Small warehouses and shippers wrap a few dozen pallets a day by hand, wherever the pallets stand. A maker of packaging machines wants to offer them, through its dealers, a battery-powered mobile pallet wrapper. One person leads it to a load and starts it. It then drives round the load by itself and winds on stretched film from bottom to top. Nothing may be fitted to the floor or the load.

It works indoors on level concrete, at 5 to 40 °C, among dust and people on foot. It takes standard machine film, 500 mm wide on a 76 mm core, in rolls up to 250 mm across and 17 kg. It charges overnight from 100–240 V mains, and dealers deliver it by van.

The maker cuts, bends, welds and machines metal and assembles in-house. It buys castings, mouldings, formed plastics, profiles, springs, gears, coatings, electronics and drives from regional suppliers.

| Target | Value |
|---|---|
| Volume | 300 a year |
| Making cost | €4,500 at most |
| Loads | 800 × 1,200 mm and larger, up to 2,000 mm tall |
| Film's lowest edge | 100 mm above floor at most |
| Headroom while wrapping | 2,900 mm |
| Height in the van | 1,300 mm at most |
| Clear lane beside the load | 1,500 mm |
| Travel; film lift | at least 70 m/min; 4 m/min |
| Film stretch; tension | 250 %; up to 100 N |
| Mass without film | 420 kg at most |
| Supply | 24 V, 350 W average, 4 h per charge |
| Stability | 200 N push at 1.5 m, film at the top |
| Hand force when led | 300 N |
| Lifting | fork tines up to 125 × 50 mm |
| Gaps between film rollers | at least 25 mm (ISO 13854) |
| Collision | stops before a rigid part reaches the person |
| Descending film carrier | stops on meeting a foot |

## Design

**What the load asks of the machine**

A 2,000 mm load and a 500 mm film set the stroke. With the film's lower edge about 80 mm above the floor, 1,700 mm of lift brings its upper edge to about 2,280 mm, enough to fold over the load's top. The parts add up to about 370 kg without film, so I size the drive for 390 kg with film. Rolling at 1.5 % takes 390 × 9.81 × 0.015 = 57 N, and the film can pull another 100 N.

**Finding the way round a pallet**

A laser scanner with a steering motor would follow any load. A scanner is needed anyway to protect people, but the motor, its drive and the software to steer by it would add to a cost that must stay within €4,500. I let the load steer instead, with nothing fitted to it or to the floor. A spring pulls the steering head toward the load, and a 376 mm feeler wheel on the same head holds it off. At a corner the feeler loses the load and the head turns up to 45°. With 620 mm between kingpin and rear axle, the cart then swings about a point 620 mm to its side until the feeler meets the next face.

Straight ahead, the spring is stretched from 250 to 589 mm. At 0.25 N/mm that is about 85 N, or 23.5 N m on its 277 mm lever. The wheel touches the load 291 mm ahead of the kingpin, so it presses with about 81 N. An eye bolt adjusts this. When the operator lets go of the tiller, the spring throws the head against its right stop, so that stop is a thick 60 mm rubber sleeve 180 mm from the kingpin.

A sensor in the nose plate sees the feeler arm pass at each corner and so counts the laps.

**Driving**

A bought transaxle with differential drives two 300 mm wheels. Its rated 26 N m gives 26 / 0.15 = 173 N against the 157 N needed; its 60 N m peak gives 400 N for starting. The 1.5 % is assumed and leaves only a tenth in hand, so rolling drag must be measured before release. At 510° a second the wheels run 80 m/min.

**Keeping the front wheels down**

The mast stands over the rear axle and the carriage hangs behind it, so the front must be heavy. A lithium battery of equal energy would save about 45 kg, but that mass sits 250 mm ahead of the axle, where it holds down 45 × 9.81 × 0.25 = 110 N m. Lead-acid is also cheaper. The front frame is thick for the same reason: a 20 mm bulkhead, 25 mm nose plate and 40 mm gussets.

The mast is two folded channels of 2.5 mm steel. Sheet of 5 mm would add 28 kg (0.64 m of section × 2.2 m × 2.5 mm), centred 1.2 m up and behind the axle. Two skids, 10 mm off the floor, catch the machine if it rocks back about 3°.

**Lifting the film**

A screw with 5 mm lead must turn at 800 rpm to lift at 4 m/min. With a 16 mm core and 1.8 m between supports it whirls at about 600 rpm. A roller chain has no such limit. A 15-tooth sprocket at 26 rpm moves it 26 × 15 × 12.7 = 4,950 mm a minute.

The carriage is estimated at 51 kg, so with film it weighs 68 × 9.81 = 667 N. The gearmotor is rated at 720 N, with 1,500 N peak. Worm and brake hold the load, and a rope arrester catches the carriage if the chain parts.

The carriage runs on eight rollers in two aluminium rails. Four of them guide it sideways, all on the left rail, so the rails' spacing need not be exact.

**Stretching the film**

Two motors could set any ratio, but need two drives and matched control. One motor and gears of 77 and 22 teeth fix the rollers at 3.5 to 1, which is 250 %. The fast 70 mm roller turns at 360 rpm and delivers 79 m/min, close to the travel speed. Film force between the rollers loads the motor over 35 − 35 × 22/77 = 25 mm, so 4.8 N m holds 192 N. The rollers' axes are 99 mm apart, which leaves a 29 mm gap.

A sprung dancer measures slack and sets the motor's speed. The motor stands on top of the carriage, because anything underneath would raise the film's lowest edge. It reaches 2,626 mm at full lift, which the headroom allows.

**Folding for the van**

A telescopic mast would need a second set of rails. A hinge 719 mm above the floor lays the mast forward, and the highest point is then the carriage's edge at 1,173 mm. Each side has an M12 pivot bolt and an M12 lock bolt 76 mm apart. A 200 N push at 1.5 m gives 156 N m about the hinge, and the carriage about 164 N m more. If the lock bolts carry it alone, that is 320 / (2 × 0.076) = 2.1 kN each.

**Leading by hand**

The tiller is a cranked 40 × 40 × 2 mm tube. A 300 N pull at 888 mm from its pivot gives 266 N m, which the stop pin takes at 70 mm radius: 1.9 kN at each end. With 29 mm of overhang, the 14 mm C45 pin sees about 205 N/mm², against a yield of about 340. The tube sees about 50 N/mm² where it leaves its side plates.

**Meeting people**

A flexible polypropylene band forms the bumper. Its ends sit on sprung levers, and a push swings at least one away from its sensor, which cuts the drives and applies both brakes. Under the carriage hangs a crush plate with 9 mm of travel below two sensors.

**Making 300 a year**

Most of the structure is S235 plate and sheet, laser-cut, folded and welded: no tooling, and holes in place from the cut. Hood, motor cover, cap and control box are vacuum-formed ABS, because injection tools of that size would not pay back. This asks for draft, open backs and generous corner radii. Shafts and housings are turned. Wheels, transaxle, gearmotors, bearings, chain, sensors and electrics are bought.

**Power and cables**

Two 12 V, 90 Ah batteries hold 2,160 Wh. At 80 % discharge and 350 W they last 4.9 h. A 12 A charger for 100–240 V returns the 72 Ah in 6 h, plus a slower final stage, so overnight. The tiller's cable passes through the hollow kingpin. The carriage's cables hang in a cable chain inside the mast, screened from the lift chain, and end in one latched plug.

**Assembly and service**

The welded chassis takes transaxle and wheels first, then the charger and batteries, then the steering head. The mast is built lying flat: lift drive, chain and rails go in, and the finished carriage runs in from the top. The mast is then lowered upright between its cheeks, pinned and locked, and the hood goes on last. The control box is wired through a window behind its panel. The lift chain is tensioned through slots in the mast cheeks.

**Check against the brief**

- Load height and lowest film edge: met; film from about 80 mm (limit 100) to 2,280 mm (load 2,000).
- Film roll: met; 75.4 mm plugs fit the core, and 250 mm across leaves 25 mm to the side guard.
- 5 to 40 °C and dust: not shown. Battery capacity in the cold, motor heat at 40 °C and dust through the gear cover's vents are to be tested.
- 800 × 1,200 mm loads: following and counting to be tested. Loads under about 800 × 800 mm would keep the head turned, so laps would have to be estimated from travel time.
- Headroom: met, 2,626 of 2,900 mm. Van height: met, 1,173 of 1,300 mm.
- Lane: met along a face, 1,276 of 1,500 mm with the largest roll; the swing at corners is to be tested.
- Speeds: by ratio 80 and 4.95 m/min, against 70 and 4. Traction speed is set by voltage without an encoder, so it will vary with load; 70 m/min at full film pull and low battery is to be tested.
- Stretch: the ratio is right, 3.5 to 1, but the force this film needs must be measured against the motor's 192 N. Film tension: to be tested.
- Mass: met at the 370 kg estimate, against 420; to be weighed.
- 24 V: met. Average power and 4 h: to be tested.
- Stability: 300 N m needed, about 580 N m estimated; to be tested.
- Hand force: met, 205 of about 340 N/mm² at the stop pin.
- Tines: size met, openings 140 × 60 mm for 125 × 50, with the carriage raised or the mast folded. Longer tines would hit the posts that hold the bumper's springs, so a plate welded to the floor stops each tip about 510 mm in. Balance on the tines is to be tested.
- Roller gaps: met, 29 mm against 25.
- Collision: missed at top speed. Even swung back, the tiller stands only about 120 mm behind the band's nose. Stopping within that from 1.33 m/s needs 1.33² / (2 × 0.12) = 7.4 m/s², more than braked rear wheels can be counted on for. The feeler wheel and the film roll also stand out beyond the band's width, where no sensor guards them. A deeper bumper would lengthen the cart, and slower travel near people needs something that sees them. The cart must not be sold without a safety laser scanner that brakes it before contact, from the film roll's outer side to just short of the load; a field as wide as the feeler wheel would take in the load and stop every wrap. A place clear of the swinging tiller is still to be found, its view of people close to the load and at the corners has to be tested, and it may take a large share of the €4,500.
- Foot under the carriage: to be tested. About 7 mm remain after the sensors trip, or 0.08 s at full speed.
- Volume: the processes suit 300 a year, and no made part needs an injection mould; the hours per machine are still to be worked out.
- Cost: not costed; a priced parts list must come before release. Feeler steering, lead-acid batteries, cut plate and formed covers serve it; the safety scanner works against it.

Two further points stay open. The lift motor has only 8 % in hand at its rating, before roller friction: carriage and friction must be measured, and a stronger gearmotor fitted if they exceed 720 N. Folding has no gas strut, so it takes two people with the carriage down. If one of them lets go, the mast can fall, so safe folding is missed: gas struts must carry it before release. Their force through the 89° swing, and mounts clear of the hood and the cables, are still to be worked out. The model does not yet have these struts or the safety laser scanner.

design.py (build123d, millimetres) builds the pieces and their assembly, and ends with product, the parts list, where each made piece names the folder of its shop programs. Its other words: bodies: what moves as one, the first standing still; joins: how the copies of a body hold; joints: a tree, each at 0 in the pose drawn; stops: copies that meet at the end of a range; couples: gears, screws, belts and cables; rolls: how it runs on the floor; springs: their two ends; cables: drawn only; order: each copy with the way it comes from, and how far; show: about six seconds of the product at work; along: threaded on before the wire is fixed; yearly: how many are made in a year; spec: the ratings, loads, sizes and flows of such a product; drives: what moves each axis; tools: tool points with their payload. Part 1 of 5:

FILE: design.py
"""Self-propelled pallet stretch wrapper. It drives toward -x; its keypad is on the left, -y; the rear axle is at x = 0."""

import functools
import math

from build123d import *


PITCH = {3: 0.5, 4: 0.7, 5: 0.8, 6: 1, 8: 1.25, 10: 1.5, 12: 1.75}  # ISO 261 coarse threads
CLEAR = {3: 3.4, 4: 4.5, 5: 5.5, 6: 6.6, 8: 9, 10: 11, 12: 13.5}  # ISO 273 medium clearance holes
CLINCH = {4: (5.4, 7.9, 2), 5: (6.4, 8.7, 2), 6: (8.7, 11, 4)}  # self-clinching nuts: hole, body, height
LEAD_IN, SLOT_PLAY = 0.5, 0.6
SIDES = (-1, 1)  # left, right

# Wheels
REAR_D, REAR_RIM_D, REAR_W, REAR_Y = 300, 216, 50, 343
AXLE_Z, ARCH_R = REAR_D / 2, 157
REAR_HUB_Y, REAR_HUB_W, HALF_SHAFT_D = 312, 46, 25
FRONT_D, FRONT_RIM_D, FRONT_W, FRONT_Y = 200, 148, 45, 115
HUB_W, SPOKES = 50, 8
FEELER_D, FEELER_RIM_D, FEELER_W, FEELER_Z = 376, 214, 86, 172
B6204, B6206 = (20, 47, 14), (30, 62, 16)  # ISO 15 ball bearings: bore, outside, width
SEAT_K6 = B6204[0] + 0.01  # where the shaft turns

# Chassis weldment
PLATE, HEAVY, MEDIUM, LIGHT, BRACKET_T = 8, 10, 6, 5, 3
FRONT_T, NOSE_T, GUSSET_T = 20, 25, 40
FLOOR_Z, FLOOR_FRONT_X, FLOOR_REAR_X, FLOOR_Y = 17, -457, 150, 300
FLOOR_TOP = FLOOR_Z + HEAVY
FLOOR_WINDOWS = [(-300, -90, -260, 260, 30), (-45, 115, -260, 260, 30)]
SIDE_WINDOWS = [(-250, -110, 120, 175, 20), (-35, 90, 215, 295, 20), (-35, 110, 45, 90, 20)]
BULKHEAD_X, MID_X, SIDE_Y, SIDE_TOP, SHOULDER_Y, SHOULDER_Z = -449, -70, 284, 200, 175, 425
BULKHEAD_BACK = BULKHEAD_X + FRONT_T
TRAY_Z, DECK_Z = 95, 320
TRAY_TOP, DECK_TOP = TRAY_Z + LIGHT, DECK_Z + PLATE
FORK_Y, FORK_W, FORK_H = 200, 140, 60
AXLE_BOLTS, AXLE_SLOT, AXLE_FLANGE, SHIM_T = [(-30, AXLE_Z + 28 * s) for s in SIDES], 36, (-45, 35, AXLE_Z - 42, AXLE_Z + 42), 1.5
AXLE_Y = SIDE_Y - SHIM_T
MOTOR_CABLE_HOLE = (-210, 255)
SKID_X, SKID_Y, SKID_Z = 188, 120, 10
NOSE_Z, GUSSET_Y = 255, 90
NOSE_TOP = NOSE_Z + NOSE_T
SKIRT_T, SKIRT_LINE = 4, [(-462, 296), (-462, 322), (-290, 349), (-100, 362)]
HOOD_POST_X, HOOD_POST_Y, HOOD_SCREW_Z = 92, 212, 525
HOOD_REST_Z, HOOD_REST_W, HOOD_PAD_W, HOOD_PAD_T = 486, 60, 10, 5

# Batteries and power units
BATTERY_L, BATTERY_W, BATTERY_H, BATTERY_PLAY = 351, 174, 235, 2  # monoblocs come up to 2 mm oversize
BATTERY_X, BATTERY_Y = (BULKHEAD_BACK + MID_X) / 2, (BATTERY_W + BATTERY_PLAY) / 2
TIE_ROD_Y, BAY_Y = 192, 240
BATTERY_TOP = TRAY_TOP + BATTERY_H
UNIT_X = {"drive": -280, "contactor": -178, "fuse": -112, "charger": -240}
UNIT_FEET = {"drive": [(-58, -28), (58, 28)], "contactor": [(0, -32), (0, 32)], "fuse": [(-14, -32), (14, 32)], "charger": [(x, y) for x in (-108, 108) for y in (-28, 28)]}
JUNCTION_AT, JUNCTION_FEET = (-16, -245), [(-38, 0), (38, 0)]
INLET_AT, INLET_FEET, EARTH_AT = (84, 268), [(-32, 0), (32, 0)], (60, 205)
DECK_FEET = [(x + u, y + v) for (x, y), feet in ((JUNCTION_AT, JUNCTION_FEET), (INLET_AT, INLET_FEET)) for u, v in feet]

# Hood: each character line runs from the rear round to the nose as (x, half width, z)
HOOD_WALL, HOOD_RIM_Z, HOOD_NOSE_Z, HOOD_REAR_X, HOOD_BAND = 3.5, 205, 246, 144, 5
HOOD_LINES = {
    "rim": [(170, 367, 205), (-100, 365, 205), (-350, 345, 205), (-550, 305, 205), (-684, 235, 205), (-742, 120, 205), (-752, 0, 205)],
    "belt": [(170, 350, 428), (-100, 347, 376), (-350, 326, 349), (-540, 291, 344), (-668, 215, 342), (-719, 108, 341), (-727, 0, 341)],
    "lip": [(170, 323, 474), (-100, 319, 463), (-350, 301, 422), (-530, 268, 386), (-650, 200, 369), (-701, 100, 368), (-710, 0, 368)],
    "foot": [(170, 308, 483), (-100, 304, 472), (-350, 286, 430), (-525, 253, 393), (-638, 190, 376), (-688, 95, 378), (-697, 0, 379)],
    "ridge": [(170, 268, 576), (-100, 265, 542), (-350, 250, 479), (-510, 226, 429), (-615, 168, 405), (-664, 85, 409), (-673, 0, 412)],
    "crown": [(170, 150, 576), (-100, 143, 547), (-330, 128, 503), (-470, 113, 468), (-545, 88, 451), (-582, 45, 444), (-590, 0, 443)]}
SPINE_LINE = [(-774, 40, 180), (-759, 50, 250), (-742, 62, 320), (-718, 72, 379), (-675, 80, 424), (-600, 88, 454), (-490, 98, 482), (-360, 108, 513), (-230, 116, 539), (-100, 122, 559), (30, 124, 574), (175, 124, 587)]
BAND_END = [(-474, 316, 325), (-412, 342, HOOD_RIM_Z)]
HOOD_RAMP = (-690, -470)
HOOD_NOTCH = [(HOOD_REAR_X + 6, 372), (HOOD_REAR_X, 345), (113, 255, 40), (113, 172), (-102, 172, 60)]
ARM_WINDOW_Y, ARM_WINDOW_X, ARM_WINDOW_Z = 136, -425, 298  # the feeler arm and its spring leave on the right
HANGER_Z, HANGER_SLOPE = 567.9, 5.8

# Steering
KINGPIN_X, STEER_ANGLE, STEER_RIGHT, STEER_LEFT = -620, 30, 45, 40
KINGPIN_GAP, KINGPIN_BOLT_R, KINGPIN_BORE, KINGPIN_END = 30, 48, 14, 14
KINGPIN_TOP = NOSE_TOP + 2 * B6206[2] + KINGPIN_GAP
HEAD_Z, HEAD_CHEEK_Y = 203, 54
HEAD_TOP = HEAD_Z + HEAVY
BUFFER_D, BUFFER_POST_D, BUFFER_L, BUFFER_R = 28, 20, 28, 75
STEER_BUFFER_D, STEER_BUFFER_L, STEER_BUFFER_R, STEER_BUFFER_SEAT = 60, 40, 180, 20  # the spring throws the head against the right stop when the tiller is let go
POST_D, POST_NECK, POST_L, ANCHOR_POST_L = 12, 7, 18, 38
STEER_SPRING_Z, STEER_ANCHOR = 275, (-105, 252)
EYE_BOLT_L, EYE_BOLT_OUT, EYE_BOLT_TURN, EYE_D = 130, 36, 63, 18  # DIN 444 M8: it sets the force with which the feeler follows the load
CORNER_SENSOR_R, CORNER_SENSOR_STEER = 140, 36  # the feeler arm swings under this sensor at each corner of the load, which counts the laps

# Tiller
TILLER_TUBE, TILLER_WALL, TILLER_BEND = 40, 2, 120
TILLER_LINE = [(-605, 900), (-605, 462), (-305, 162), (-195, 162)]
TILLER_PIVOT, TILLER_PIN_D, HUB_D, TILLER_SWING, TILLER_PLAY = (-180, 100), 16, 28, 35, 0.6
STOP_R, STOP_ANGLE, STOP_PIN_D, STOP_ROLLER_D = 70, 16, 14, 20
TILLER_POST, TILLER_SPRING_Y, CHEEK_SCREW_AT = (-92, 182), 71, (-165, 207)
TILLER_BOLT_AT, TILLER_JIG_HOLE = (-417, 263), (-271, 126)  # the bolt holds the plates to the tube for welding
LOOP_D, LOOP_WALL, LOOP_BEND = 22, 2, 44
LOOP_LINE = [(20, 880), (185, 880), (185, 778), (118, 698), (20, 698)]

# Feeler
ARM_ANGLE, ARM_W, ARM_H, ARM_WALL, ARM_BEND = 66, 50, 30, 2.5, 90
ARM_LOW_Z, ARM_HIGH_Z = HEAD_TOP + ARM_H / 2, 310
ARM_LINE = [(-48, ARM_LOW_Z), (-385, ARM_LOW_Z), (-520, ARM_HIGH_Z), (-752, ARM_HIGH_Z)]
ARM_BOLTS, ARM_SLEEVE_D, ARM_POST_R, FEELER_R = (75, 120), 20, 310, 715
ROD_D, ROD_TOP, ROD_UP = 24, 448, 70

# Bumper
BAND_T, BAND_Z, BAND_H, BAND_Y, BAND_END_X, BAND_NOSE_X = 8, 20, 125, 320, -482, -1075
BAND_NOSE_R, BAND_FLANK_R, BAND_FLANK_TURN = 280, 800, 20
BUMPER_X, BUMPER_Z, BUMPER_SWING, LEVER_END_Y = -490, 85, 35, 214  # each end of the band sits on a lever that swings on an upright pin
BAND_SCREWS = [(x, BUMPER_Z + 30 * s) for x in (-536, -570) for s in SIDES]  # black and flush
BUMPER_PIVOT = (BUMPER_X - LIGHT - HUB_D / 2, BAND_Y - BAND_T - LIGHT - HUB_D / 2)
LEVER_STOP_Y, BUMPER_SENSOR_AT, BUMPER_ANCHOR = (240, 270), (228, 125), (-374, 216)
BUMPER_SPRING_Z = FLOOR_TOP + ANCHOR_POST_L - 5
SENSOR_D, SENSOR_L, SENSOR_GAP = 12, 60, 2  # M12x1 inductive sensors

# Mast, drawn upright; it leans forward against the carriage's weight
FOLD_X, FOLD_Z, LOCK_X, MAST_LEAN, FOLD_STOP_X, CHEEK_REAR = 34, 719, 110, 1, 128, 140
FOLD = 90 - MAST_LEAN
MAST_T, MAST_FRONT, MAST_REAR, MAST_Y, MAST_TOP = 2.5, -48, 138, 113, 2312
MAST_FOOT_Z, TAIL_X, TAIL_Z, FRONT_LIP_Y, REAR_LIP_Y = 345, 78, 105, 62, 55
ARM_SLOT, CHAIN_GUARD_Y, RIB_WEB_X, LUG_Y = 8, -26, 22, 25  # the lift chain runs 30 behind an 8 mm slot, where ISO 13857 asks 20
RIB_Z, RIB_T = (520, 950, 1600, 2090, 2280), 3
RIB_CABLE_HOLE, BOX_CABLE_HOLE, LIFT_CABLE_HOLE = (-12, 10), (62, 1445), (88, 2040)
LARGE_GROMMET, SMALL_GROMMET = 40, 22
LOOP_X, LOOP_Y, LOOP_W, LOOP_T, LOOP_TOP, LOOP_Z, END_LINK_L = (4, 114), -43, 26, 18, 1395, 500, 20  # the carriage's cable chain hangs in the mast in a U
LOOP_END_Z, END_LINK_SCREWS = LOOP_Z + 4, [(LOOP_Y + 5 * s, END_LINK_L / 2) for s in SIDES]
PAD_T, CHEEK_GAP, PIVOT_D = 12, 0.5, 22
CHEEK_Y = MAST_Y + PAD_T + CHEEK_GAP
COVER_T, COVER_SEAM_X, COVER_FOOT_Z, COVER_SCREW_Y, COVER_SCREW_Z = 1.5, 15, 440, 77, 470
COVER_X, COVER_Y = MAST_FRONT - COVER_T, MAST_Y + COVER_T
RAIL_FOOT, RAIL_TRACK, RAIL_FLANGE, RAIL_EDGE_Y, RAIL_Y, RAIL_TOP = 4, 31, 5, 90, 111, 2290
RAIL_MID, RAIL_FOOT_Y, RAIL_SCREW_Y = (TAIL_Z + RAIL_TOP) / 2, 55, 66
RAIL_X = MAST_REAR + RAIL_FOOT

# Lift
LIFT, CHAIN_PITCH, CHAIN_PLATE, SPROCKET_TEETH, CHAIN_LINKS = 1700, 12.7, 11.8, 15, 300  # ISO 606 08B-1
SPROCKET_R = CHAIN_PITCH / 2 / math.sin(math.pi / SPROCKET_TEETH)
LIFT_X, LIFT_Z, LIFT_SHAFT_D, WORM_BORE, WORM_W = 70, 2225, 22, 18, 78
WORM_BOLTS = [(LIFT_X + x, LIFT_Z + 46 * s) for x in (-14, 34) for s in SIDES]
RETURN_Z, RETURN_AXLE_D, RETURN_HUB, RETURN_SPACER_D, RETURN_SPACER_WALL = LIFT_Z - (CHAIN_LINKS - SPROCKET_TEETH) / 2 * CHAIN_PITCH, 16, 9, 20, 1.5
CHAIN_HALF, LINK_T, LINK_PLATFORM = 7, 1.6, 8.9  # ISO 606 K2 attachment
CHAIN_BACK = LIFT_X + SPROCKET_R + LINK_PLATFORM
ANCHOR_Z, ANCHOR_H, ARM_REACH, LIMIT_X = 480, 30, (-25, 79), 123
ANCHOR_SCREWS = [(s * CHAIN_PITCH, t * CHAIN_PITCH / 2) for s in SIDES for t in SIDES]
LIFT_STOP_Z = (ANCHOR_Z + ARM_REACH[0] - BUFFER_D / 2, ANCHOR_Z + LIFT + ARM_REACH[1] + BUFFER_D / 2)
RAIL_HOLES = sorted(s * d for s in SIDES for d in (150, 450, RAIL_MID - LIFT_STOP_Z[0], LIFT_STOP_Z[1] - RAIL_MID))
HOUSING_D, HOUSING_FLANGE, HOUSING_H, HOUSING_BOLT_R, HOUSING_HOLE, DOWEL_D = 86, 6, 18, 36, 40, 4
DOWEL_HOLE, DOWEL_SLOT = DOWEL_D + 0.02, 2  # ISO 2338 m6 dowels; the slot's straight length
SLIDE_X, SLIDE_Y, SLIDE_Z = 183, 94, (115, 595)
ROLLER_D, ROLLER_W, ROLLER_STUD, ROLLER_BAR_Y, ROLLER_Z, SIDE_ROLLER_Z = 30, 12, 8, 88, (185, 522), (135, 572)
ROLLER_X = RAIL_X + RAIL_TRACK / 2
SIDE_ROLLER_Y = (ROLLER_D / 2 + 0.2 - RAIL_EDGE_Y, -ROLLER_D / 2 - 0.2 - RAIL_Y)
CARRIAGE_BOLTS, CARRIAGE_CABLE_HOLE = [(66 * s, z) for s in SIDES for z in (220, 420)], (LOOP_Y, 555)
ARRESTER_AT, ARRESTER_D, ARRESTER_W, ARRESTER_FEET, ROPE_X = (36, 320), 80, 32, (-60, 60), 160  # its rope locks if the carriage drops
CARRIAGE_WINDOWS = [(-66, 2, 245, 395, 15), (17, 55, 275, 365, 4), (-45, 60, 135, 200, 15), (18, 64, 445, 575, 15)]

# Covers on the mast
SHELL_WALL, HEAD_MID_X, HEAD_SEAM_Z = 3, 45, 2295
BULGE_PLAN = [(97, -115), (78, -255, 120), (47, -345)]
BULGE_SIDE = [(-100, 1918), (-346, 1962, 75), (-262, 2320)]
BULGE_SCREW_Z, CAP_SCREW_Z, CAP_HALF, CAP_END_Y, CAP_SKIRT, CAP_DRAFT = (2005, 2140), 2304, 99, -268, 10, 3
CAP_SIDE = [(125, 2322), (-192, 2367, 130), (-285, 2320)]
BEACON_X, BEACON_FOOT_Z, BEACON_SCREW_Y, BEACON_D = -96, 2240, 19, 38
BOX_FRONT, BOX_REAR, BOX_LEFT, BOX_RIGHT, BOX_Z, BOX_H, BOX_DRAFT, BOX_EDGE = -93, 128, -205, 120, 1278, 400, 3, 12
BOX_MOUNT_Z, BOX_SCREW_AT = 172, (25, 60)  # two brackets hold the box by its roof and its floor
BOX_MOUNTS = [(s * COVER_SCREW_Y, BOX_Z + t * BOX_MOUNT_Z) for s in SIDES for t in SIDES]
BOX_BACK_SCREWS = [(45, BOX_Z - 150), (100, BOX_Z - 150), (100, BOX_Z + 188)]
PANEL_TURN, PANEL_W, PANEL_H, PANEL_T, PANEL_HOLE = 14.5, 186, 356, 2, 22.5  # IEC 60947-5-1 22 mm controls
PANEL_SCREW_U, PANEL_SCREW_V, PANEL_WINDOW = 84, (-168, 0, 168), (72, 160)  # the box is wired through the window behind the panel
PANEL_SCREWS = [(s * PANEL_SCREW_U, v) for s in SIDES for v in PANEL_SCREW_V]
PANEL_CONTROLS = {"stop": (-48, -132), "reset": (2, -132), "main": (50, -132)}
KEYPAD_TAIL, DISPLAY_V, DISPLAY_SIZE = (0, 110), -18, (40, 16)
DISPLAY_POSTS = [(30 * s, DISPLAY_V) for s in SIDES]
POCKET_Y, POCKET_W, POCKET_Z, POCKET_DEPTH, POCKET_WALL, POCKET_RIM = -15, 222, (1108, 1461), (20, 48), 2, 8
BOARD_W, BOARD_H, BOARD_T, BOARD_AT, BOARD_POST = 120, 260, 1.6, (-186, 1335), 10
BOARD_HOLE_D, BOARD_HOLES = 3.2, [(u, v) for u in (-55, 55) for v in (-125, -42, 42, 125)]
BOARD_PLUGS = {"supply": (0, 120), "lift": (-34, 118), "stretch": (36, 118), "chassis": (0, -120), "mast": (53, -64), "carriage": (53, -98), "panel": (-53, -98), "keypad": (-54, -64), "display": (-54, -24)}
DUCT_AT, DUCT_SLANT, DUCT_W, DUCT_T, DUCT_LINKS, DUCT_PITCH = (12, -146, 1069), 3, 36, 22, 29, 20
DUCT_SCREWS = [(42, 1056), (42, 1036)]

# Carriage, at the bottom of its travel
BACK_X, BACK_Y, BASE_Z, TOP_Z = SLIDE_X + PLATE, 88, 44, 611
BASE_TOP, TOP_FACE = BASE_Z + MEDIUM, TOP_Z + MEDIUM
CASE_X, CASE_Y, CASE_H, CASE_T = (205, 465), (-165, 185), 82, 2
VENTS, VENT_PITCH, VENT_SIZE, VENT_Z = 16, 14, (6, 20), (648, 676)
CASE_POSTS, CASE_SIDE_SCREWS = [(252, -150), (440, -100), (445, 135), (350, 170)], [(290, 630), (447, 630)]
BACK_SCREWS, GUARD_SCREWS = [(232, -70), (232, 70)], [(325, -140), (410, -140)]
GUARD_X, GUARD_Y, GUARD_T = (262, 428), -160, 3
HINGE_GUARD_X, HINGE_GUARD_Z, HINGE_GUARD_SCREWS = (332, 465), (536, 602), [(341, 554), (341, 572)]
MODULE, WHEEL_TEETH, PINION_TEETH, GEAR_Z, GEAR_W, GEAR_BORE, BACKLASH = 2, 77, 22, 640, 26, 16, 0.4  # 3.5 to 1: 250 % stretch
WHEEL_W, WHEEL_BORE, WHEEL_FLANGE_D, WHEEL_BOLT_R = 20, 30, 60, 23  # the plastic wheel is bolted to a keyed steel hub
GEAR_CENTRES, MESH_STEP = MODULE * (WHEEL_TEETH + PINION_TEETH) / 2, 360 / (WHEEL_TEETH + PINION_TEETH)
SLOW_AT, FAST_BEARING, MOTOR_BEARING = (362, -12), 35.5 * MESH_STEP, 57.5 * MESH_STEP
MOTOR_D, MOTOR_BOLT_R, BRIDGE_Z, BRIDGE_POSTS = 112, 37.5, TOP_FACE + 70, [(222, -114), (222, -6), (314, -122)]
DRUM_D, DRUM_WALL, DRUM_Z, DRUM_COLLAR, DRUM_SEAT, RUBBER_T = 60, 3, (69, 583), 10, (55, 18), 5  # the rubber is centred on the film
IDLER_D, IDLER_WALL, IDLER_L, IDLER_ROD_D, ARM_GAP = 40, 2, 534, 12, 7
IDLER_Z = (BASE_TOP + TOP_Z) / 2
IDLER_ROD_L = TOP_Z - BASE_TOP - 2 * ARM_GAP
# The film runs from the roll over the entry and wrap idlers, in an S round the slow and the fast roller, and over the gate and dancer idlers to the load; every gap is wider than a finger (ISO 13854: 25).
ENTRY_AT, WRAP_AT, GATE_IDLER_AT, POST_AT, GATE_AT, GATE_STOP_AT = (235, -138), (285, -75), (385, 110), (445, 165), (447, -146), (474, -165)
FIXED_IDLERS = [ENTRY_AT, WRAP_AT]
GATE_X, DOOR_T, LATCH_AT, LATCH_TURN, GATE_SWING, GATE_SENSOR_AT = 453, 2, (135, 400), 90, 90, (396, 75)
DANCER_AT, DANCER_ARM, DANCER_REST, DANCER_SWING = (242, 148), 70, 100, 25
CAM_Z, CAM_R, CAM_THROW, CAM_PIN, CAM_POST, DANCER_ANCHOR = 629, 24, 5, (33, -85), (50, -65), (395, 150)
CAM_STOP_D, CROSS_PIN_D, CROSS_PIN_TURN = 10, 5, 155
BUSH_D, BUSH_FLANGE, CORNER_POST_D = 16, 1.5, 16
ROLL_AT, ROLL_Z, ROLL_D, ROLL_H, CORE_D, SPINDLE_D, SPINDLE_L = (280, -310), 76, 220, 500, 76, 20, 400  # 500 mm machine film on a 76 mm core
FLOAT_Z, FLOAT_T, FLOAT_TRAVEL = 26, 2, 9  # the crush plate hangs under the whole base plate
FLOAT_POSTS, FLOAT_SENSORS = [(215, 120), (350, 165), (395, -110), (280, -245)], [(300, -116), (335, 135)]
SOCKET_AT, EYE_AT, EYE_Z = (262, -10), (230, 188), 735

# Springs: wire, outside, active coils, free length
STEER_SPRING, TILLER_SPRING, DANCER_SPRING = (2.8, 36, 66, 250), (1.8, 14, 38, 94), (3, 18, 30, 120)
BUMPER_SPRING = TILLER_SPRING

MAST = Pos(FOLD_X, 0, FOLD_Z) * Rot(0, -MAST_LEAN, 0) * Pos(-FOLD_X, 0, -FOLD_Z)
STEER = Pos(KINGPIN_X, 0, 0) * Rot(0, 0, -STEER_ANGLE)
ARM = STEER * Rot(0, 0, -ARM_ANGLE)
X, Y, Z = Vector(1, 0, 0), Vector(0, 1, 0), Vector(0, 0, 1)


def polar(r, angle, about=(0, 0)):
    return about[0] + r * math.cos(math.radians(angle)), about[1] + r * math.sin(math.radians(angle))


def ring(r, count, start=0, about=(0, 0)):
    return [polar(r, start + 360 * k / count, about) for k in range(count)]


def spot(frame, *point):
    return (frame * Pos(*point)).position


def way(frame, direction):
    return spot(frame, *direction) - frame.position


def aim(point, direction):
    """The place at point whose z axis runs along direction."""
    direction = Vector(direction).normalized()
    return Plane(point, x_dir=X if abs(direction.X) < 1e-6 else Z.cross(direction), z_dir=direction).location


def shape(corners):
    """A face from corners (u, v), or (u, v, radius) where they are rounded."""
    clockwise = sum(a[0] * b[1] - a[1] * b[0] for a, b in zip(corners, [*corners[1:], corners[0]])) < 0
    face = Face(Wire.make_polygon([c[:2] for c in corners[:: -1 if clockwise else 1]]))
    for u, v, radius in (c for c in corners if len(c) > 2 and c[2]):
        face = face.fillet_2d(radius, [face.vertices().sort_by_distance((u, v, 0))[0]])
    return face


def outline(corners, mode=Mode.ADD):
    add(shape(corners), mode=mode)


def oblong(u0, u1, v0, v1, radius=0):
    return [(u0, v0, radius), (u1, v0, radius), (u1, v1, radius), (u0, v1, radius)]


def both_u(half):
    return half + [(-u, *rest) for u, *rest in half[::-1] if u]


def both_v(half):
    return half + [(u, -v, *rest) for u, v, *rest in half[::-1] if v]


def holes(d, spots):
    with Locations(*spots):
        Circle(d / 2, mode=Mode.SUBTRACT)


def bent(path, thickness, radius=None):
    """The corners of a folded section: path is one face of the sheet, whose metal lies to its left."""
    spots, near, far = [Vector(*p[:2]) for p in path], [], []
    for k, p in enumerate(spots):
        a = (p - spots[k - 1] if k else spots[1] - p).normalized()
        b = (spots[k + 1] - p).normalized() if k + 1 < len(spots) else a
        half = a.cross(b).Z / (1 + a.dot(b))
        inside = path[k][2] if len(path[k]) > 2 else radius or thickness
        radii = (0, 0) if abs(half) < 1e-9 else (inside + thickness, inside)[:: 1 if half > 0 else -1]
        q = p + (Vector(-a.Y, a.X) - a * half) * thickness
        near.append((p.X, p.Y, radii[0]))
        far.append((q.X, q.Y, radii[1]))
    return near + far[::-1]


def section(corners, edge=LEAD_IN):
    """The half section of a turned piece from corners (diameter, z), counter-clockwise; its square outside corners are chamfered."""
    spots, cut = [Vector(c[0] / 2, c[1]) for c in corners], []
    for k, p in enumerate(spots):
        a, b = p - spots[k - 1], spots[(k + 1) % len(spots)] - p
        if edge and p.X and len(corners[k]) == 2 and a.normalized().cross(b.normalized()).Z > 0.999 and min(a.length, b.length) > 2.2 * edge:
            cut += [tuple(p - a.normalized() * edge)[:2], tuple(p + b.normalized() * edge)[:2]]
        else:
            cut.append((p.X, p.Y, *corners[k][2:]))
    return Plane.XZ * shape(cut)


def steps(z, *stages, bore=0):
    """The corners of a stepped shaft or bush that starts at z; each stage is (diameter, z of its end)."""
    corners = [(bore, z)]
    for d, end in stages:
        corners += [(d, corners[-1][1]), (d, end)]
    return corners + [(bore, corners[-1][1])]


def drill(d, places, depth):
    with Locations(*places):
        Hole(d / 2, depth)


def tap(size, places, depth):
    """Blind threads against the z axis of each place, with the core drill's run-out and point."""
    core, floor = round(size - PITCH[size], 1), -depth - 3 * PITCH[size]
    cutter = Solid.revolve(section([(0, floor - 0.3 * core), (core, floor), (core, -depth), (size, -depth), (size, 1), (0, 1)], 0), 360, Axis.Z)
    add([place * cutter for place in places], mode=Mode.SUBTRACT)


def stop_slot(radius, start, turn, d, about=(0, 0)):
    """A curved slot with play at its sides, whose ends stop a pin of diameter d at start and at start + turn."""
    short = math.copysign(math.degrees((SLOT_PLAY - 0.1) / 2 / radius), turn)
    SlotArc(Edge.make_three_point_arc(*(polar(radius, start + a, about) for a in (short, turn / 2, turn - short))), d + SLOT_PLAY, mode=Mode.SUBTRACT)


def key_seat(width, length, z, r, depth):
    """A DIN 6885 keyseat in a shaft of radius r, open toward +x."""
    extrude(Plane.YZ.offset(r - depth) * shape(oblong(-width / 2, width / 2, z - length / 2, z + length / 2, width / 2 - 0.01)), amount=depth + 1, dir=X, mode=Mode.SUBTRACT)


def block(x0, x1, y0, y1, z0, z1, radius=0, mode=Mode.ADD):
    extrude(Plane.XY.offset(z0) * shape(oblong(x0, x1, y0, y1, radius)), amount=z1 - z0, dir=Z, mode=mode)


def rod(d, start, direction, length, mode=Mode.ADD):
    add(Solid.make_cylinder(d / 2, length, Plane(start, z_dir=direction)), mode=mode)


# Places that follow from the sizes
RIGHT_STOP_TURN, LEFT_STOP_TURN = (math.degrees(math.asin((ARM_W + d) / 2 / r)) for d, r in ((STEER_BUFFER_D, STEER_BUFFER_R), (BUFFER_D, BUFFER_R)))
RIGHT_STOP_AT = polar(STEER_BUFFER_R, 180 - ARM_ANGLE - STEER_RIGHT - RIGHT_STOP_TURN, (KINGPIN_X, 0))
LEFT_STOP_AT = polar(BUFFER_R, 180 - ARM_ANGLE + STEER_LEFT + LEFT_STOP_TURN, (KINGPIN_X, 0))
KINGPIN_BOLTS = ring(KINGPIN_BOLT_R, 4, 0)
CORNER_SENSOR_AT = polar(CORNER_SENSOR_R, 180 - ARM_ANGLE - CORNER_SENSOR_STEER, (KINGPIN_X, 0))
FOLD_LOCKS = [polar(LOCK_X - FOLD_X, turn, (FOLD_X, FOLD_Z)) for turn in (0, -FOLD)]  # the lock bolts go in upright and folded
HOUSING_BOLTS, HOUSING_DOWELS = ring(HOUSING_BOLT_R, 3, 60), ring(HOUSING_BOLT_R, 2, 90)
LIFT_BEARING = aim((LIFT_X, MAST_Y, LIFT_Z), Y)
FAST_AT, MOTOR_AT = (polar(GEAR_CENTRES, bearing, SLOW_AT) for bearing in (FAST_BEARING, MOTOR_BEARING))
WHEEL_BOLTS = ring(WHEEL_BOLT_R, 4, 45)
ARRESTER_SCREWS = [(ARRESTER_AT[0], ARRESTER_AT[1] + z) for z in ARRESTER_FEET]
STOP_PIN_AT = polar(STOP_R, 180 - STOP_ANGLE, TILLER_PIVOT)
DANCER_TIP = polar(DANCER_ARM, DANCER_REST, DANCER_AT)
DANCER_SENSOR_X = DANCER_AT[0] + CAM_R + 3
DANCER_BRACKET_SCREWS = [(DANCER_SENSOR_X + 50, DANCER_AT[1] + y) for y in (-11, 11)]
EYE_SCREWS = [(EYE_AT[0] + x, EYE_AT[1] + 20) for x in (-11, 11)]
BOX_REAR_Y = BOX_LEFT - (BOX_REAR - BOX_FRONT) * math.tan(math.radians(PANEL_TURN))
PANEL = Plane(((BOX_FRONT + BOX_REAR) / 2, (BOX_LEFT + BOX_REAR_Y) / 2, BOX_Z + 6), x_dir=polar(1, -PANEL_TURN), z_dir=polar(1, -90 - PANEL_TURN)).location
BOX_ENDS = [Pos(0, 0, BOX_Z) * Rot(turn, 0, 0) for turn in (0, 180)]
BOX_SCREWS = [Pos(BOX_FRONT, 0, BOX_H / 2) * Rot(0, -BOX_DRAFT, 0) * Pos(BOX_SCREW_AT[0], s * BOX_SCREW_AT[1]) for s in SIDES]
CROSS_PIN = aim((0, 0, CAM_Z + PLATE / 2), polar(1, CROSS_PIN_TURN))
BOARD = Plane((BOX_REAR - BOARD_POST, *BOARD_AT), x_dir=-Y, z_dir=-X).location
BULGE_TURN = math.degrees(math.atan2(BULGE_PLAN[0][0] - BULGE_PLAN[1][0], BULGE_PLAN[0][1] - BULGE_PLAN[1][1]))
BULGE_BACK = Pos(HEAD_MID_X + BULGE_PLAN[0][0], BULGE_PLAN[0][1]) * Rot(0, 0, -BULGE_TURN)
BULGE_SCREWS = [BULGE_BACK * aim((0, -22, z), X) for z in BULGE_SCREW_Z]
CAP_SCREWS = [aim((HEAD_MID_X - CAP_HALF + (CAP_SCREW_Z - HEAD_SEAM_Z + CAP_SKIRT - 7) * math.tan(math.radians(CAP_DRAFT)), s * COVER_SCREW_Y, CAP_SCREW_Z), -X) for s in SIDES]


# Chassis

def skirt_inside(x):
    """Half the width between the skirts at x."""
    (x0, y0), (x1, y1) = SKIRT_LINE[1:3] if x <= SKIRT_LINE[2][0] else SKIRT_LINE[2:4]
    return y0 + (y1 - y0) * (x - x0) / (x1 - x0) - SKIRT_T * math.hypot(1, (y1 - y0) / (x1 - x0)) - 0.05


def make_floor():
    with BuildPart() as floor:
        with BuildSketch():
            outline(both_v([(FLOOR_FRONT_X, skirt_inside(FLOOR_FRONT_X), 6), *((x, skirt_inside(x)) for x in (SKIRT_LINE[2][0], -125)), (-125, FLOOR_Y, 8), (FLOOR_REAR_X + 8, FLOOR_Y, 8)]))
            for window in FLOOR_WINDOWS:
                outline(oblong(*window), Mode.SUBTRACT)
            holes(CLEAR[8], [(BUMPER_ANCHOR[0], s * BUMPER_ANCHOR[1]) for s in SIDES])
        extrude(amount=HEAVY)
    return floor.part


def make_front_bulkhead():
    side, stem = skirt_inside(BULKHEAD_X), HOOD_REST_W / 2
    with BuildPart() as bulkhead:
        with BuildSketch(Plane.YZ):
            outline(both_u([(side, FLOOR_TOP), (side, SIDE_TOP), (SHOULDER_Y, SIDE_TOP, 10), (SHOULDER_Y, SHOULDER_Z, 30), (stem, SHOULDER_Z, 10), (stem, HOOD_REST_Z, 3)]))
            outline(oblong(-70, 70, 130, 200, 20), Mode.SUBTRACT)  # vents the battery bay
            holes(26, [(s * BUMPER_ANCHOR[1], BUMPER_SPRING_Z) for s in SIDES])
            holes(SENSOR_D, [(s * BUMPER_SENSOR_AT[0], BUMPER_SENSOR_AT[1]) for s in SIDES])
        extrude(amount=FRONT_T)
    return bulkhead.part


def fork_opening(y):
    outline([(y - FORK_W / 2, FLOOR_TOP), (y + FORK_W / 2, FLOOR_TOP), (y + FORK_W / 2, FLOOR_TOP + FORK_H, 5), (y - FORK_W / 2, FLOOR_TOP + FORK_H, 5)], Mode.SUBTRACT)


def make_mid_bulkhead():
    with BuildPart() as bulkhead:
        with BuildSketch(Plane.YZ):
            outline(oblong(-SIDE_Y, SIDE_Y, FLOOR_TOP, DECK_Z))
            for s in SIDES:
                fork_opening(s * FORK_Y)
            holes(LARGE_GROMMET, [MOTOR_CABLE_HOLE])
            outline(oblong(-160, 160, TRAY_TOP + 35, DECK_Z - 45, 30), Mode.SUBTRACT)
        extrude(amount=MEDIUM)
    return bulkhead.part


def make_side_plate():
    with BuildPart() as side:
        with BuildSketch(Plane.XZ):
            outline([(BULKHEAD_BACK, FLOOR_TOP), (FLOOR_REAR_X, FLOOR_TOP), (FLOOR_REAR_X, 110), (120, 110), (120, DECK_Z), (MID_X - 8, DECK_Z), (MID_X - 40, SIDE_TOP, 20), (BULKHEAD_BACK, SIDE_TOP)])
            with Locations((100, AXLE_Z)):  # the transaxle's spigots slide in from the rear and stop on the slot's end
                SlotCenterToCenter(200, AXLE_SLOT, mode=Mode.SUBTRACT)
            holes(CLEAR[10], AXLE_BOLTS)
            for window in SIDE_WINDOWS:
                outline(oblong(*window), Mode.SUBTRACT)
        extrude(amount=MEDIUM / 2, both=True)
    return side.part


def make_axle_shim():  # fills the room that the transaxle needs to go in
    with BuildPart() as shim:
        with BuildSketch(Plane.XZ):
            outline(oblong(*AXLE_FLANGE, 4))
            with Locations((-50, AXLE_Z)):
                SlotCenterToCenter(100, AXLE_SLOT, mode=Mode.SUBTRACT)
            holes(CLEAR[10], AXLE_BOLTS)
        extrude(amount=SHIM_T / 2, both=True)
    return shim.part


def make_fork_frame():
    with BuildPart() as frame:
        with BuildSketch(Plane.YZ):
            outline(oblong(FORK_Y - SIDE_Y, SIDE_Y - FORK_Y, FLOOR_TOP, FLOOR_TOP + FORK_H + 16))
            fork_opening(0)
        extrude(amount=PLATE)
    return frame.part


def make_fork_stop():  # keeps the tines' tips off the posts of the bumper's springs
    with BuildPart() as stop:
        with BuildSketch(Plane.YZ):
            outline(oblong(-60, 60, FLOOR_TOP, FLOOR_TOP + 50))
        extrude(amount=PLATE)
    return stop.part


def make_skid():  # catches the robot if it rocks back with the carriage raised
    with BuildPart() as skid:
        with BuildSketch(Plane.XZ):
            outline([(FLOOR_REAR_X - 6, FLOOR_TOP), (FLOOR_REAR_X + 8, FLOOR_TOP), (FLOOR_REAR_X + 8, FLOOR_Z), (SKID_X - 18, SKID_Z, 6), (SKID_X, SKID_Z, 5), (SKID_X, 35, 10), (FLOOR_REAR_X, 95, 4), (FLOOR_REAR_X - 6, 95)])
        extrude(amount=PLATE / 2, both=True)
    return skid.part


def unit_feet(unit):
    return [(UNIT_X[unit] + x, (BAY_Y if unit == "charger" else -BAY_Y) + y) for x, y in UNIT_FEET[unit]]


def make_battery_tray():
    with BuildPart() as tray:
        with BuildSketch():
            outline(both_v([(BULKHEAD_BACK, 200), (-362, 200, 6), (-362, SIDE_Y), (MID_X, SIDE_Y)]))
            with Locations((BATTERY_X, 0)):
                with GridLocations(BATTERY_L / 2, 2 * BATTERY_Y, 2, 2):
                    RectangleRounded(115, 115, 20, mode=Mode.SUBTRACT)
            holes(CLEAR[8], [(BATTERY_X, s * TIE_ROD_Y) for s in SIDES])
            holes(5, [foot for unit in UNIT_X for foot in unit_feet(unit)])
        extrude(amount=LIGHT)
    return tray.part


def make_deck():
    stop = spot(MAST, TAIL_X, 0, DECK_TOP - 0.8).X  # the mast's tail stands against this edge when it is upright
    with BuildPart() as deck:
        with BuildSketch():
            outline(both_v([(MID_X, FLOOR_Y, 8), (128, FLOOR_Y, 8), (148, MAST_Y + 30), (148, MAST_Y + 4), (stop, MAST_Y + 4, 3)]))
            holes(5, DECK_FEET + [EARTH_AT])
            outline(oblong(-40, 45, -90, 90, 20), Mode.SUBTRACT)
        extrude(amount=PLATE)
    return deck.part


def make_nose_plate():
    with BuildPart() as nose:
        with BuildSketch():
            outline(both_v([(BULKHEAD_X, SHOULDER_Y), (KINGPIN_X - 94, 140, 60)]))
            holes(56, [(KINGPIN_X, 0)])
            holes(8, [(KINGPIN_X + x, y) for x, y in KINGPIN_BOLTS])
            holes(BUFFER_POST_D, [RIGHT_STOP_AT, LEFT_STOP_AT])
            holes(SENSOR_D, [CORNER_SENSOR_AT])
        extrude(amount=NOSE_T)
    return nose.part


def make_nose_gusset():
    with BuildPart() as gusset:
        with BuildSketch(Plane.XZ):
            outline([(BULKHEAD_X, NOSE_TOP), (BULKHEAD_X, SHOULDER_Z), (BULKHEAD_X - 115, SHOULDER_Z, 40), (KINGPIN_X - 75, NOSE_TOP + 80, 30), (KINGPIN_X - 75, NOSE_TOP)])
        extrude(amount=GUSSET_T / 2, both=True)
    return gusset.part


def make_mast_cheek():
    shoulder = FOLD_Z - 9
    with BuildPart() as cheek:
        with BuildSketch(Plane.XZ):
            outline([(-62, DECK_TOP), (CHEEK_REAR, DECK_TOP), (CHEEK_REAR, FOLD_Z + 25, 8), (FOLD_X - 25, FOLD_Z + 25, 24), (FOLD_X - 25, shoulder, 2), (-22, shoulder, 3), (-22, 520, 60), (-62, 400, 20)])
            holes(PIVOT_D, [(FOLD_X, FOLD_Z)])
            lock = spot(MAST, LOCK_X, 0, FOLD_Z)
            holes(CLEAR[12], [(lock.X, lock.Z)])
            with Locations((spot(MAST, LIFT_X, 0, RETURN_Z).X, RETURN_Z)):  # a key reaches the chain's tension screw here
                SlotCenterToCenter(24, 18, rotation=90, mode=Mode.SUBTRACT)
        extrude(amount=PLATE / 2, both=True)
    return cheek.part


def make_fold_stop():  # the hinge pad's tongue lands under it when the mast is folded
    with BuildPart() as stop:
        with BuildSketch(Plane.XZ):
            outline([(FOLD_STOP_X, FOLD_Z), (CHEEK_REAR, FOLD_Z), (CHEEK_REAR, FOLD_Z + 25, 8), (FOLD_STOP_X, FOLD_Z + 25)])
        extrude(amount=HEAVY / 2, both=True)
    return stop.part


def make_hood_post():
    with BuildPart() as post:
        with BuildSketch(Plane.YZ):
            outline(both_u([(25, DECK_TOP), (14, HOOD_SCREW_Z + 14, 5)]))
            holes(6, [(0, HOOD_SCREW_Z)])
        extrude(amount=PLATE)
    return post.part


def make_spring_lug():
    with BuildPart() as lug:
        with BuildSketch():
            outline(both_v([(MID_X - STEER_ANCHOR[0], 20), (-16, 15, 10)]))
            holes(CLEAR[8], [(0, 0)])
        extrude(amount=PLATE)
    return lug.part


def make_right_skirt():
    (x0, y0), (x1, y1) = SKIRT_LINE[2:4]
    with BuildPart() as skirt:
        with BuildSketch(Plane.XY.offset(FLOOR_Z)):
            outline(bent([(*p, 60 if p == SKIRT_LINE[2] else SKIRT_T) for p in SKIRT_LINE[::-1]], SKIRT_T))
        extrude(amount=HOOD_RIM_Z - FLOOR_Z - 1)
        with BuildSketch(Plane((0, y1 - x1 * (y1 - y0) / (x1 - x0), AXLE_Z), z_dir=(y0 - y1, x1 - x0, 0))):
            Circle(ARCH_R)
        extrude(amount=10, both=True, mode=Mode.SUBTRACT)
    return skirt.part


def make_left_skirt():
    return mirror(make_right_skirt(), Plane.XZ)


def make_battery_guide():
    with BuildPart() as guide:
        with BuildSketch(Plane.XZ):
            outline(both_u([(130, 0), (130, 25, 8)]))
        extrude(amount=LIGHT / 2, both=True)
    return guide.part


def make_battery_clamp():
    with BuildPart() as clamp:
        with BuildSketch(Plane.XZ):
            outline(bent([(-22, 20), (-22, 0), (22, 0), (22, 20)], BRACKET_T))
        extrude(amount=TIE_ROD_Y + 15, both=True)
        drill(CLEAR[8], [Pos(0, s * TIE_ROD_Y) for s in SIDES], 5)
    return clamp.part


# Hood

def blended(plane, corners, wall):
    """A closed section on plane through corners (u, v, reach of the blend), drawn in by wall."""
    spots, ends, edges = [Vector(u, v) for u, v, _ in corners], [], []
    for k, (_, _, reach) in enumerate(corners):
        a, b = (spots[k] - spots[k - 1]).normalized(), (spots[(k + 1) % len(spots)] - spots[k]).normalized()
        half = a.cross(b).Z / (1 + a.dot(b))
        tip = spots[k] + (Vector(-a.Y, a.X) - a * half) * wall
        reach = reach and reach - wall * half
        ends.append([plane.from_local_coords(p) for p in (tip - a * reach, tip, tip + b * reach)])
    for k, (start, tip, end) in enumerate(ends):
        if corners[k][2]:
            edges.append(Edge.make_bezier(start, tip, end))
        edges.append(Edge.make_line(end, ends[(k + 1) % len(ends)][0]))
    return Wire(edges)


@functools.cache
def hood_stations(count=12):
    """Upright planes that run along one flank, fan round the nose and come back, each with where the character lines cross it."""
    lines = [Edge.make_spline(p + [(x, -y, z) for x, y, z in p[-2::-1]]).positions([k / 500 for k in range(255)]) for p in HOOD_LINES.values()]
    half = []
    for s in (k / count for k in range(count + 1)):
        x, turn, row = -486 + 651 * (1 - s) ** 2.2, 90 * s**2.5, []
        ahead = lambda p: (p - X * x).dot(Vector(*polar(-1, turn)))
        for dots in lines:
            a, b = next(pair for pair in zip(dots, dots[1:]) if ahead(pair[1]) > 0)
            p = a + (b - a) * (ahead(a) / (ahead(a) - ahead(b)))
            row.append((math.hypot(p.X - x, p.Y), p.Z))
        half.append((x, turn, row))
    return [(Plane(X * x, x_dir=polar(1, 90 + turn), z_dir=polar(1, turn)), row) for x, turn, row in half + [(x, 180 - turn, row) for x, turn, row in half[-2::-1]]]


@functools.cache
def hood_body(wall):
    """The hood's outer body, or with wall its inside, which is the forming tool."""
    main, band, spine, low = [], [], [], 170 - 2 * wall
    for plane, (rim, belt, lip, foot, ridge, crown) in hood_stations():
        side = lambda z: rim[0] + (belt[0] - rim[0]) * (z - rim[1]) / (belt[1] - rim[1])
        hidden = [(60 - 2 * wall, crown[1], 0), (25 - 2 * wall, crown[1] - 40, 0), (25 - 2 * wall, low, 0)]
        main.append(blended(plane, [(side(low), low, 0), (*belt, 7), (*lip, 6), (*foot, 6), (*ridge, 12 + (ridge[1] - foot[1]) / 5), (*crown, 20), *hidden], wall))
        if plane.origin.X < -270:
            band.append(blended(plane, [(side(low + 10) + HOOD_BAND, low + 10, 0), (side(320) + HOOD_BAND, 320, 5), (side(339) - 11, 339, 0), (side(low + 10) - 30, low + 10, 0)], wall))
    line = Edge.make_spline(SPINE_LINE)
    for s in (k / 30 for k in range(31)):
        p, along = line.position_at(s), line.tangent_at(s)
        spine.append(blended(Plane((p.X, 0, p.Z), x_dir=Y, z_dir=(along.X, 0, along.Z)), both_u([(p.Y + 42, -44, 0), (p.Y, -4, 6), (0, 3, p.Y * 0.7)]), wall))
    with BuildPart() as body:
        add(Solid.make_loft(band))  # a band round the nose, raised so that the hood leaves its tool
        for s in SIDES:
            top, bottom = (Vector(x, s * y, z) for x, y, z in BAND_END)
            out = (bottom - top).cross(Vector(1, -s * 0.45, 0)).normalized() * -s
            split(bisect_by=Plane(top - out * wall, z_dir=out), keep=Keep.BOTTOM)
        add(Solid.make_loft(main))
        add(Solid.make_loft(spine))
        with BuildSketch(Plane.XZ):  # fills the middle under the spine
            outline([(160 + wall, 175 - 3 * wall), (160 + wall, 563 - wall), (-100, 536 - wall), (-580, 437 - wall), (-580, 175 - 3 * wall)])
        extrude(amount=75 - wall, both=True)
    return body.part


def make_hood():
    with BuildPart() as trimmed:
        with BuildSketch(Plane.XZ):
            outline([(-800, HOOD_NOSE_Z), (HOOD_RAMP[0], HOOD_NOSE_Z), (HOOD_RAMP[1], HOOD_RIM_Z), (HOOD_REAR_X, HOOD_RIM_Z), (HOOD_REAR_X, 600), (-800, 600)])
            holes(2 * ARCH_R, [(0, AXLE_Z)])
        extrude(amount=372, both=True)
        with BuildSketch():
            outline(both_v(HOOD_NOTCH))
        extrude(amount=600, mode=Mode.SUBTRACT)
        block(-800, ARM_WINDOW_X, ARM_WINDOW_Y, 400, 0, ARM_WINDOW_Z, mode=Mode.SUBTRACT)
    with BuildPart() as hood:
        add(hood_body(0))
        add(hood_body(HOOD_WALL), mode=Mode.SUBTRACT)
        add(trimmed.part, mode=Mode.INTERSECT)
    return hood.part


def make_hood_hanger():  # bonded under the hood's shoulder
    with BuildPart() as hanger:
        with BuildSketch(Plane.XZ):
            outline(bent([(BRACKET_T, HOOD_SCREW_Z - 12), (BRACKET_T, HANGER_Z), polar(50, 180 + HANGER_SLOPE, (BRACKET_T, HANGER_Z))], BRACKET_T))
        extrude(amount=15, both=True)
        drill(CLEAR[6], [aim((0, 0, HOOD_SCREW_Z), X)], 5)
    return hanger.part


# Steering

def spacer(bore, d, length):
    with BuildPart() as sleeve:
        revolve(section(steps(0, (d, length), bore=bore)), Axis.Z)
    return sleeve.part


def make_kingpin_housing():
    seat = KINGPIN_TOP - NOSE_TOP
    with BuildPart() as housing:
        revolve(section([(B6206[1], 0), (118, 0), (118, 10), (78, 10), (78, seat + 6), (54, seat + 6), (54, seat), (B6206[1], seat)]), Axis.Z)
        drill(CLEAR[8], [Pos(*p) for p in KINGPIN_BOLTS], 11)
    return housing.part


def make_kingpin():  # hollow for the tiller's cable; M30x1.5 for a KMK 6 lock nut
    with BuildPart() as kingpin:
        revolve(section(steps(HEAD_Z, (30, HEAD_TOP), (38, NOSE_TOP), (B6206[0], KINGPIN_TOP - 3.5), (27.6, KINGPIN_TOP - 0.5), (30, KINGPIN_TOP + KINGPIN_END), bore=KINGPIN_BORE)), Axis.Z)
    return kingpin.part


def make_inner_spacer():
    return spacer(30.3, 38, KINGPIN_GAP)


def make_outer_spacer():
    return spacer(54, 61.7, KINGPIN_GAP)


def make_wheel_spacer():
    return spacer(20.3, 26, HUB_W - 2 * B6204[2])


def rubber_sleeve(d, length):
    with BuildPart() as buffer:
        with BuildSketch():
            Circle(d / 2)
            holes(BUFFER_POST_D + 0.1, [(0, 0)])
        extrude(amount=length)
    return buffer.part


def make_buffer():
    return rubber_sleeve(BUFFER_D, BUFFER_L)


def make_steering_buffer():
    return rubber_sleeve(STEER_BUFFER_D, STEER_BUFFER_L)


def round_bar(d, z0, z1):
    with BuildPart() as bar:
        rod(d, Z * z0, Z, z1 - z0)
    return bar.part


def make_buffer_post():
    return round_bar(BUFFER_POST_D, -PLATE, BUFFER_L)


def make_steering_buffer_post():  # plug-welded from the top of the nose plate
    return round_bar(BUFFER_POST_D, -STEER_BUFFER_SEAT, STEER_BUFFER_L)


def make_head_plate():
    with BuildPart() as head:
        with BuildSketch():
            outline([(-140, -66, 6), (48, -66, 20), (48, 66, 20), (-6, 80, 20), (-24, 146, 8), (-72, 130, 8), (-72, 66, 20), (-140, 66, 6)])
            holes(30.3, [(0, 0)])
            holes(10, [polar(r, 180 - ARM_ANGLE) for r in ARM_BOLTS])
        extrude(amount=HEAVY)
    return head.part

def make_head_cheek():
    with BuildPart() as cheek:
        with BuildSketch(Plane.XZ):
            outline([(40, HEAD_Z), (-142, HEAD_Z), (-142, 220, 6), (-222, 220, 25), (-278, 122, 70), (-226, 42, 60), (-168, 42), (-164, 28, 4), (-134, 28, 4), (-130, 42), (-40, 42, 40), (40, 70, 30)])
            holes(25.3, [(0, FRONT_D / 2)])
            holes(TILLER_PIN_D, [TILLER_PIVOT])
            holes(8, [TILLER_POST, CHEEK_SCREW_AT])
            stop_slot(STOP_R, 180 - STOP_ANGLE, -TILLER_SWING, STOP_ROLLER_D, TILLER_PIVOT)
        extrude(amount=PLATE / 2, both=True)
    return cheek.part


def make_front_axle():
    shoulder, end = FRONT_Y - HUB_W / 2, FRONT_Y + HUB_W / 2 - 0.5
    with BuildPart() as axle:
        revolve(section(steps(-end, (B6204[0], -shoulder), (25, shoulder), (B6204[0], end))), Axis.Z)
        tap(10, [aim(Z * end * s, Z * s) for s in SIDES], 20)
    return axle.part


def post(length, start, *foot):
    with BuildPart() as pin:
        revolve(section(steps(start, *foot, (POST_D, length - 7), (POST_NECK, length - 3), (POST_D, length))), Axis.Z)
    return pin.part


def make_spring_post():
    return post(POST_L, -PLATE, (8, -2.5), (6.2, 0))


def make_anchor_post():
    return post(ANCHOR_POST_L, -LIGHT, (CLEAR[8] - 0.3, 0))


def make_arm_post():
    with BuildPart() as lug:
        with BuildSketch(Plane.YZ):
            outline(both_u([(10, ARM_LOW_Z + ARM_H / 2 - STEER_SPRING_Z), (10, 10, 6)]))
            holes(8, [(0, 0)])
        extrude(amount=PLATE / 2, both=True)
    return lug.part


def coil(spring, length):
    wire, outside = spring[:2]
    with BuildPart() as tube:
        with BuildSketch():
            Circle(outside / 2)
            holes(outside - 2 * wire, [(0, 0)])
        extrude(amount=length)
    return tube.part


def hooked(a, b, d=POST_D):
    """The two ends of a tension spring whose hooks lie in the necks of a post at a and a pin of diameter d at b."""
    along = (b - a).normalized()
    return a + along * (POST_D / 2 + 0.3), b - along * (d / 2 + 0.3)


ARM_POST = ARM * Pos(-ARM_POST_R, 0, STEER_SPRING_Z) * Rot(0, 0, EYE_BOLT_TURN)
STEER_HOOKS = hooked(Vector(*STEER_ANCHOR, STEER_SPRING_Z), spot(ARM_POST, EYE_BOLT_OUT, 0, 0), EYE_D + STEER_SPRING[0])
TILLER_HOOKS = [hooked(*(spot(STEER, x, s * TILLER_SPRING_Y, z) for x, z in (TILLER_POST, STOP_PIN_AT)), STOP_PIN_D) for s in SIDES]
DANCER_SPRING_Z = CAM_Z + PLATE + POST_L - 5
DANCER_HOOKS = hooked(spot(MAST, *DANCER_ANCHOR, DANCER_SPRING_Z), spot(MAST, *polar(*CAM_POST, DANCER_AT), DANCER_SPRING_Z))
BUMPER_HOOKS = [hooked(*(Vector(x, s * BUMPER_ANCHOR[1], BUMPER_SPRING_Z) for x in (BUMPER_ANCHOR[0], BUMPER_X - LIGHT / 2)), LIGHT + BUMPER_SPRING[0]) for s in SIDES]


def span(ends):
    return (ends[1] - ends[0]).length


def make_steering_spring():
    return coil(STEER_SPRING, span(STEER_HOOKS))


def make_tiller_spring():
    return coil(TILLER_SPRING, span(TILLER_HOOKS[0]))


def make_bumper_spring():
    return coil(BUMPER_SPRING, span(BUMPER_HOOKS[0]))


def make_dancer_spring():
    return coil(DANCER_SPRING, span(DANCER_HOOKS))


# Tiller and feeler

def cranked_tube(line, radius, width, depth, wall):
    with BuildPart() as tube:
        with BuildLine(Plane.XZ) as path:
            FilletPolyline(*line, radius=radius)
        with BuildSketch(Plane(path.line @ 0, x_dir=Y, z_dir=path.line % 0)):
            RectangleRounded(width, depth, 2 * wall)
            RectangleRounded(width - 2 * wall, depth - 2 * wall, wall, mode=Mode.SUBTRACT)
        sweep(path=path.line)
    return tube.part


def make_tiller_tube():
    with BuildPart() as tiller:
        add(cranked_tube(TILLER_LINE, TILLER_BEND, TILLER_TUBE, TILLER_TUBE, TILLER_WALL))
        drill(CLEAR[6], [aim((TILLER_BOLT_AT[0], 0, TILLER_BOLT_AT[1]), Y)], TILLER_TUBE)
    return tiller.part


def make_tiller_plate():
    with BuildPart() as plate:
        with BuildSketch(Plane.XZ):
            outline([(-456, 290, 2), (-434, 312, 2), (-298, 176, 110), (-200, 176, 8), (-152, 100, 25), (-178, 68, 25), (-240, 74, 40)])
            holes(HUB_D + 0.3, [TILLER_PIVOT])
            holes(STOP_PIN_D + 0.3, [STOP_PIN_AT])
            holes(CLEAR[6], [TILLER_BOLT_AT, TILLER_JIG_HOLE])
        extrude(amount=LIGHT / 2, both=True)
    return plate.part


def make_tiller_hub():
    return spacer(TILLER_PIN_D + 0.2, HUB_D, 2 * (HEAD_CHEEK_Y - TILLER_PLAY) - PLATE)


def make_tiller_cap():
    with BuildPart() as cap:
        with BuildSketch():
            RectangleRounded(TILLER_TUBE, TILLER_TUBE, 2 * TILLER_WALL)
            holes(22, [(0, 0)])
        extrude(amount=LIGHT)
    return cap.part


def make_handle_loop():
    with BuildPart() as loop:
        with BuildLine(Plane.YZ) as path:
            FilletPolyline(*LOOP_LINE, radius=LOOP_BEND)
        with BuildSketch(Plane(path.line @ 0, z_dir=path.line % 0)):
            Circle(LOOP_D / 2)
            holes(LOOP_D - 2 * LOOP_WALL, [(0, 0)])
        sweep(path=path.line)
    return loop.part


CHEEK_OUT = HEAD_CHEEK_Y + PLATE / 2
ROLLER_END = CHEEK_OUT + 4


def make_tiller_pin():  # grooves for DIN 6799 12 clips
    d, end = TILLER_PIN_D - 0.05, CHEEK_OUT + TILLER_PLAY
    with BuildPart() as pin:
        revolve(section(steps(-end - 5, (d, -end - 1.35), (12, -end), (d, end), (12, end + 1.35), (d, end + 5)), 0), Axis.Z)
        chamfer([pin.edges().filter_by(GeomType.CIRCLE).sort_by(Axis.Z)[k] for k in (0, -1)], LEAD_IN)
    return pin.part


def make_stop_pin():  # grooves for DIN 6799 12 clips, necks for the springs' hooks
    half = [(STOP_PIN_D, ROLLER_END + TILLER_PLAY), (12, ROLLER_END + TILLER_PLAY + 1.35), (STOP_PIN_D, TILLER_SPRING_Y - 2), (POST_NECK, TILLER_SPRING_Y + 2), (STOP_PIN_D, TILLER_SPRING_Y + 6)]
    with BuildPart() as pin:
        revolve(section(steps(0, *half), 0), Axis.Z)
        chamfer(pin.edges().filter_by(GeomType.CIRCLE).sort_by(Axis.Z)[-1], LEAD_IN)
        mirror(about=Plane.XY)
    return pin.part


def make_stop_roller():
    return spacer(STOP_PIN_D + 0.2, STOP_ROLLER_D, ROLLER_END - TILLER_TUBE / 2 - LIGHT)


def make_feeler_arm():
    with BuildPart() as arm:
        add(cranked_tube(ARM_LINE, ARM_BEND, ARM_W, ARM_H, ARM_WALL))
        drill(ARM_SLEEVE_D, [Pos(-r, 0, ARM_LOW_Z) for r in ARM_BOLTS], ARM_H)
        drill(ROD_D + 0.2, [Pos(-FEELER_R, 0, ARM_HIGH_Z)], ARM_H)
    return arm.part


def make_arm_sleeve():  # keeps the bolts from crushing the tube
    return spacer(CLEAR[10], ARM_SLEEVE_D - 0.2, ARM_H)


def make_arm_end():
    with BuildPart() as end:
        with BuildSketch(Plane.YZ):
            RectangleRounded(ARM_W, ARM_H, 2 * ARM_WALL)
            holes(8, [(0, 0)])
        extrude(amount=-PLATE)
    return end.part


ROD_STOP_Z = ARM_HIGH_Z - ARM_H / 2 - ROD_UP - 3


def make_feeler_rod():
    foot = FEELER_Z - HUB_W / 2 + 0.5
    with BuildPart() as shaft:
        revolve(section(steps(foot, (B6204[0], FEELER_Z + HUB_W / 2), (ROD_D, ROD_TOP))), Axis.Z)
        tap(10, [aim(Z * foot, -Z), Pos(Z * ROD_TOP)], 20)
        drill(6, [aim(Z * ROD_STOP_Z, X)], ROD_D)
    return shaft.part


# Bumper

def band_line():
    """The corners of the band's outer face: a round nose, a flat arc on each flank and two straight ends."""
    turn, nose = math.radians(BAND_FLANK_TURN), math.radians(90 - BAND_FLANK_TURN)
    first = BAND_NOSE_R * math.tan(nose / 2) + 5
    flank = (BAND_NOSE_X + (BAND_Y - first) / math.tan(turn), BAND_Y)
    return both_v([(BAND_END_X, BAND_Y), (*flank, BAND_FLANK_R - BAND_T), (BAND_NOSE_X, first, BAND_NOSE_R - BAND_T - 0.01)])
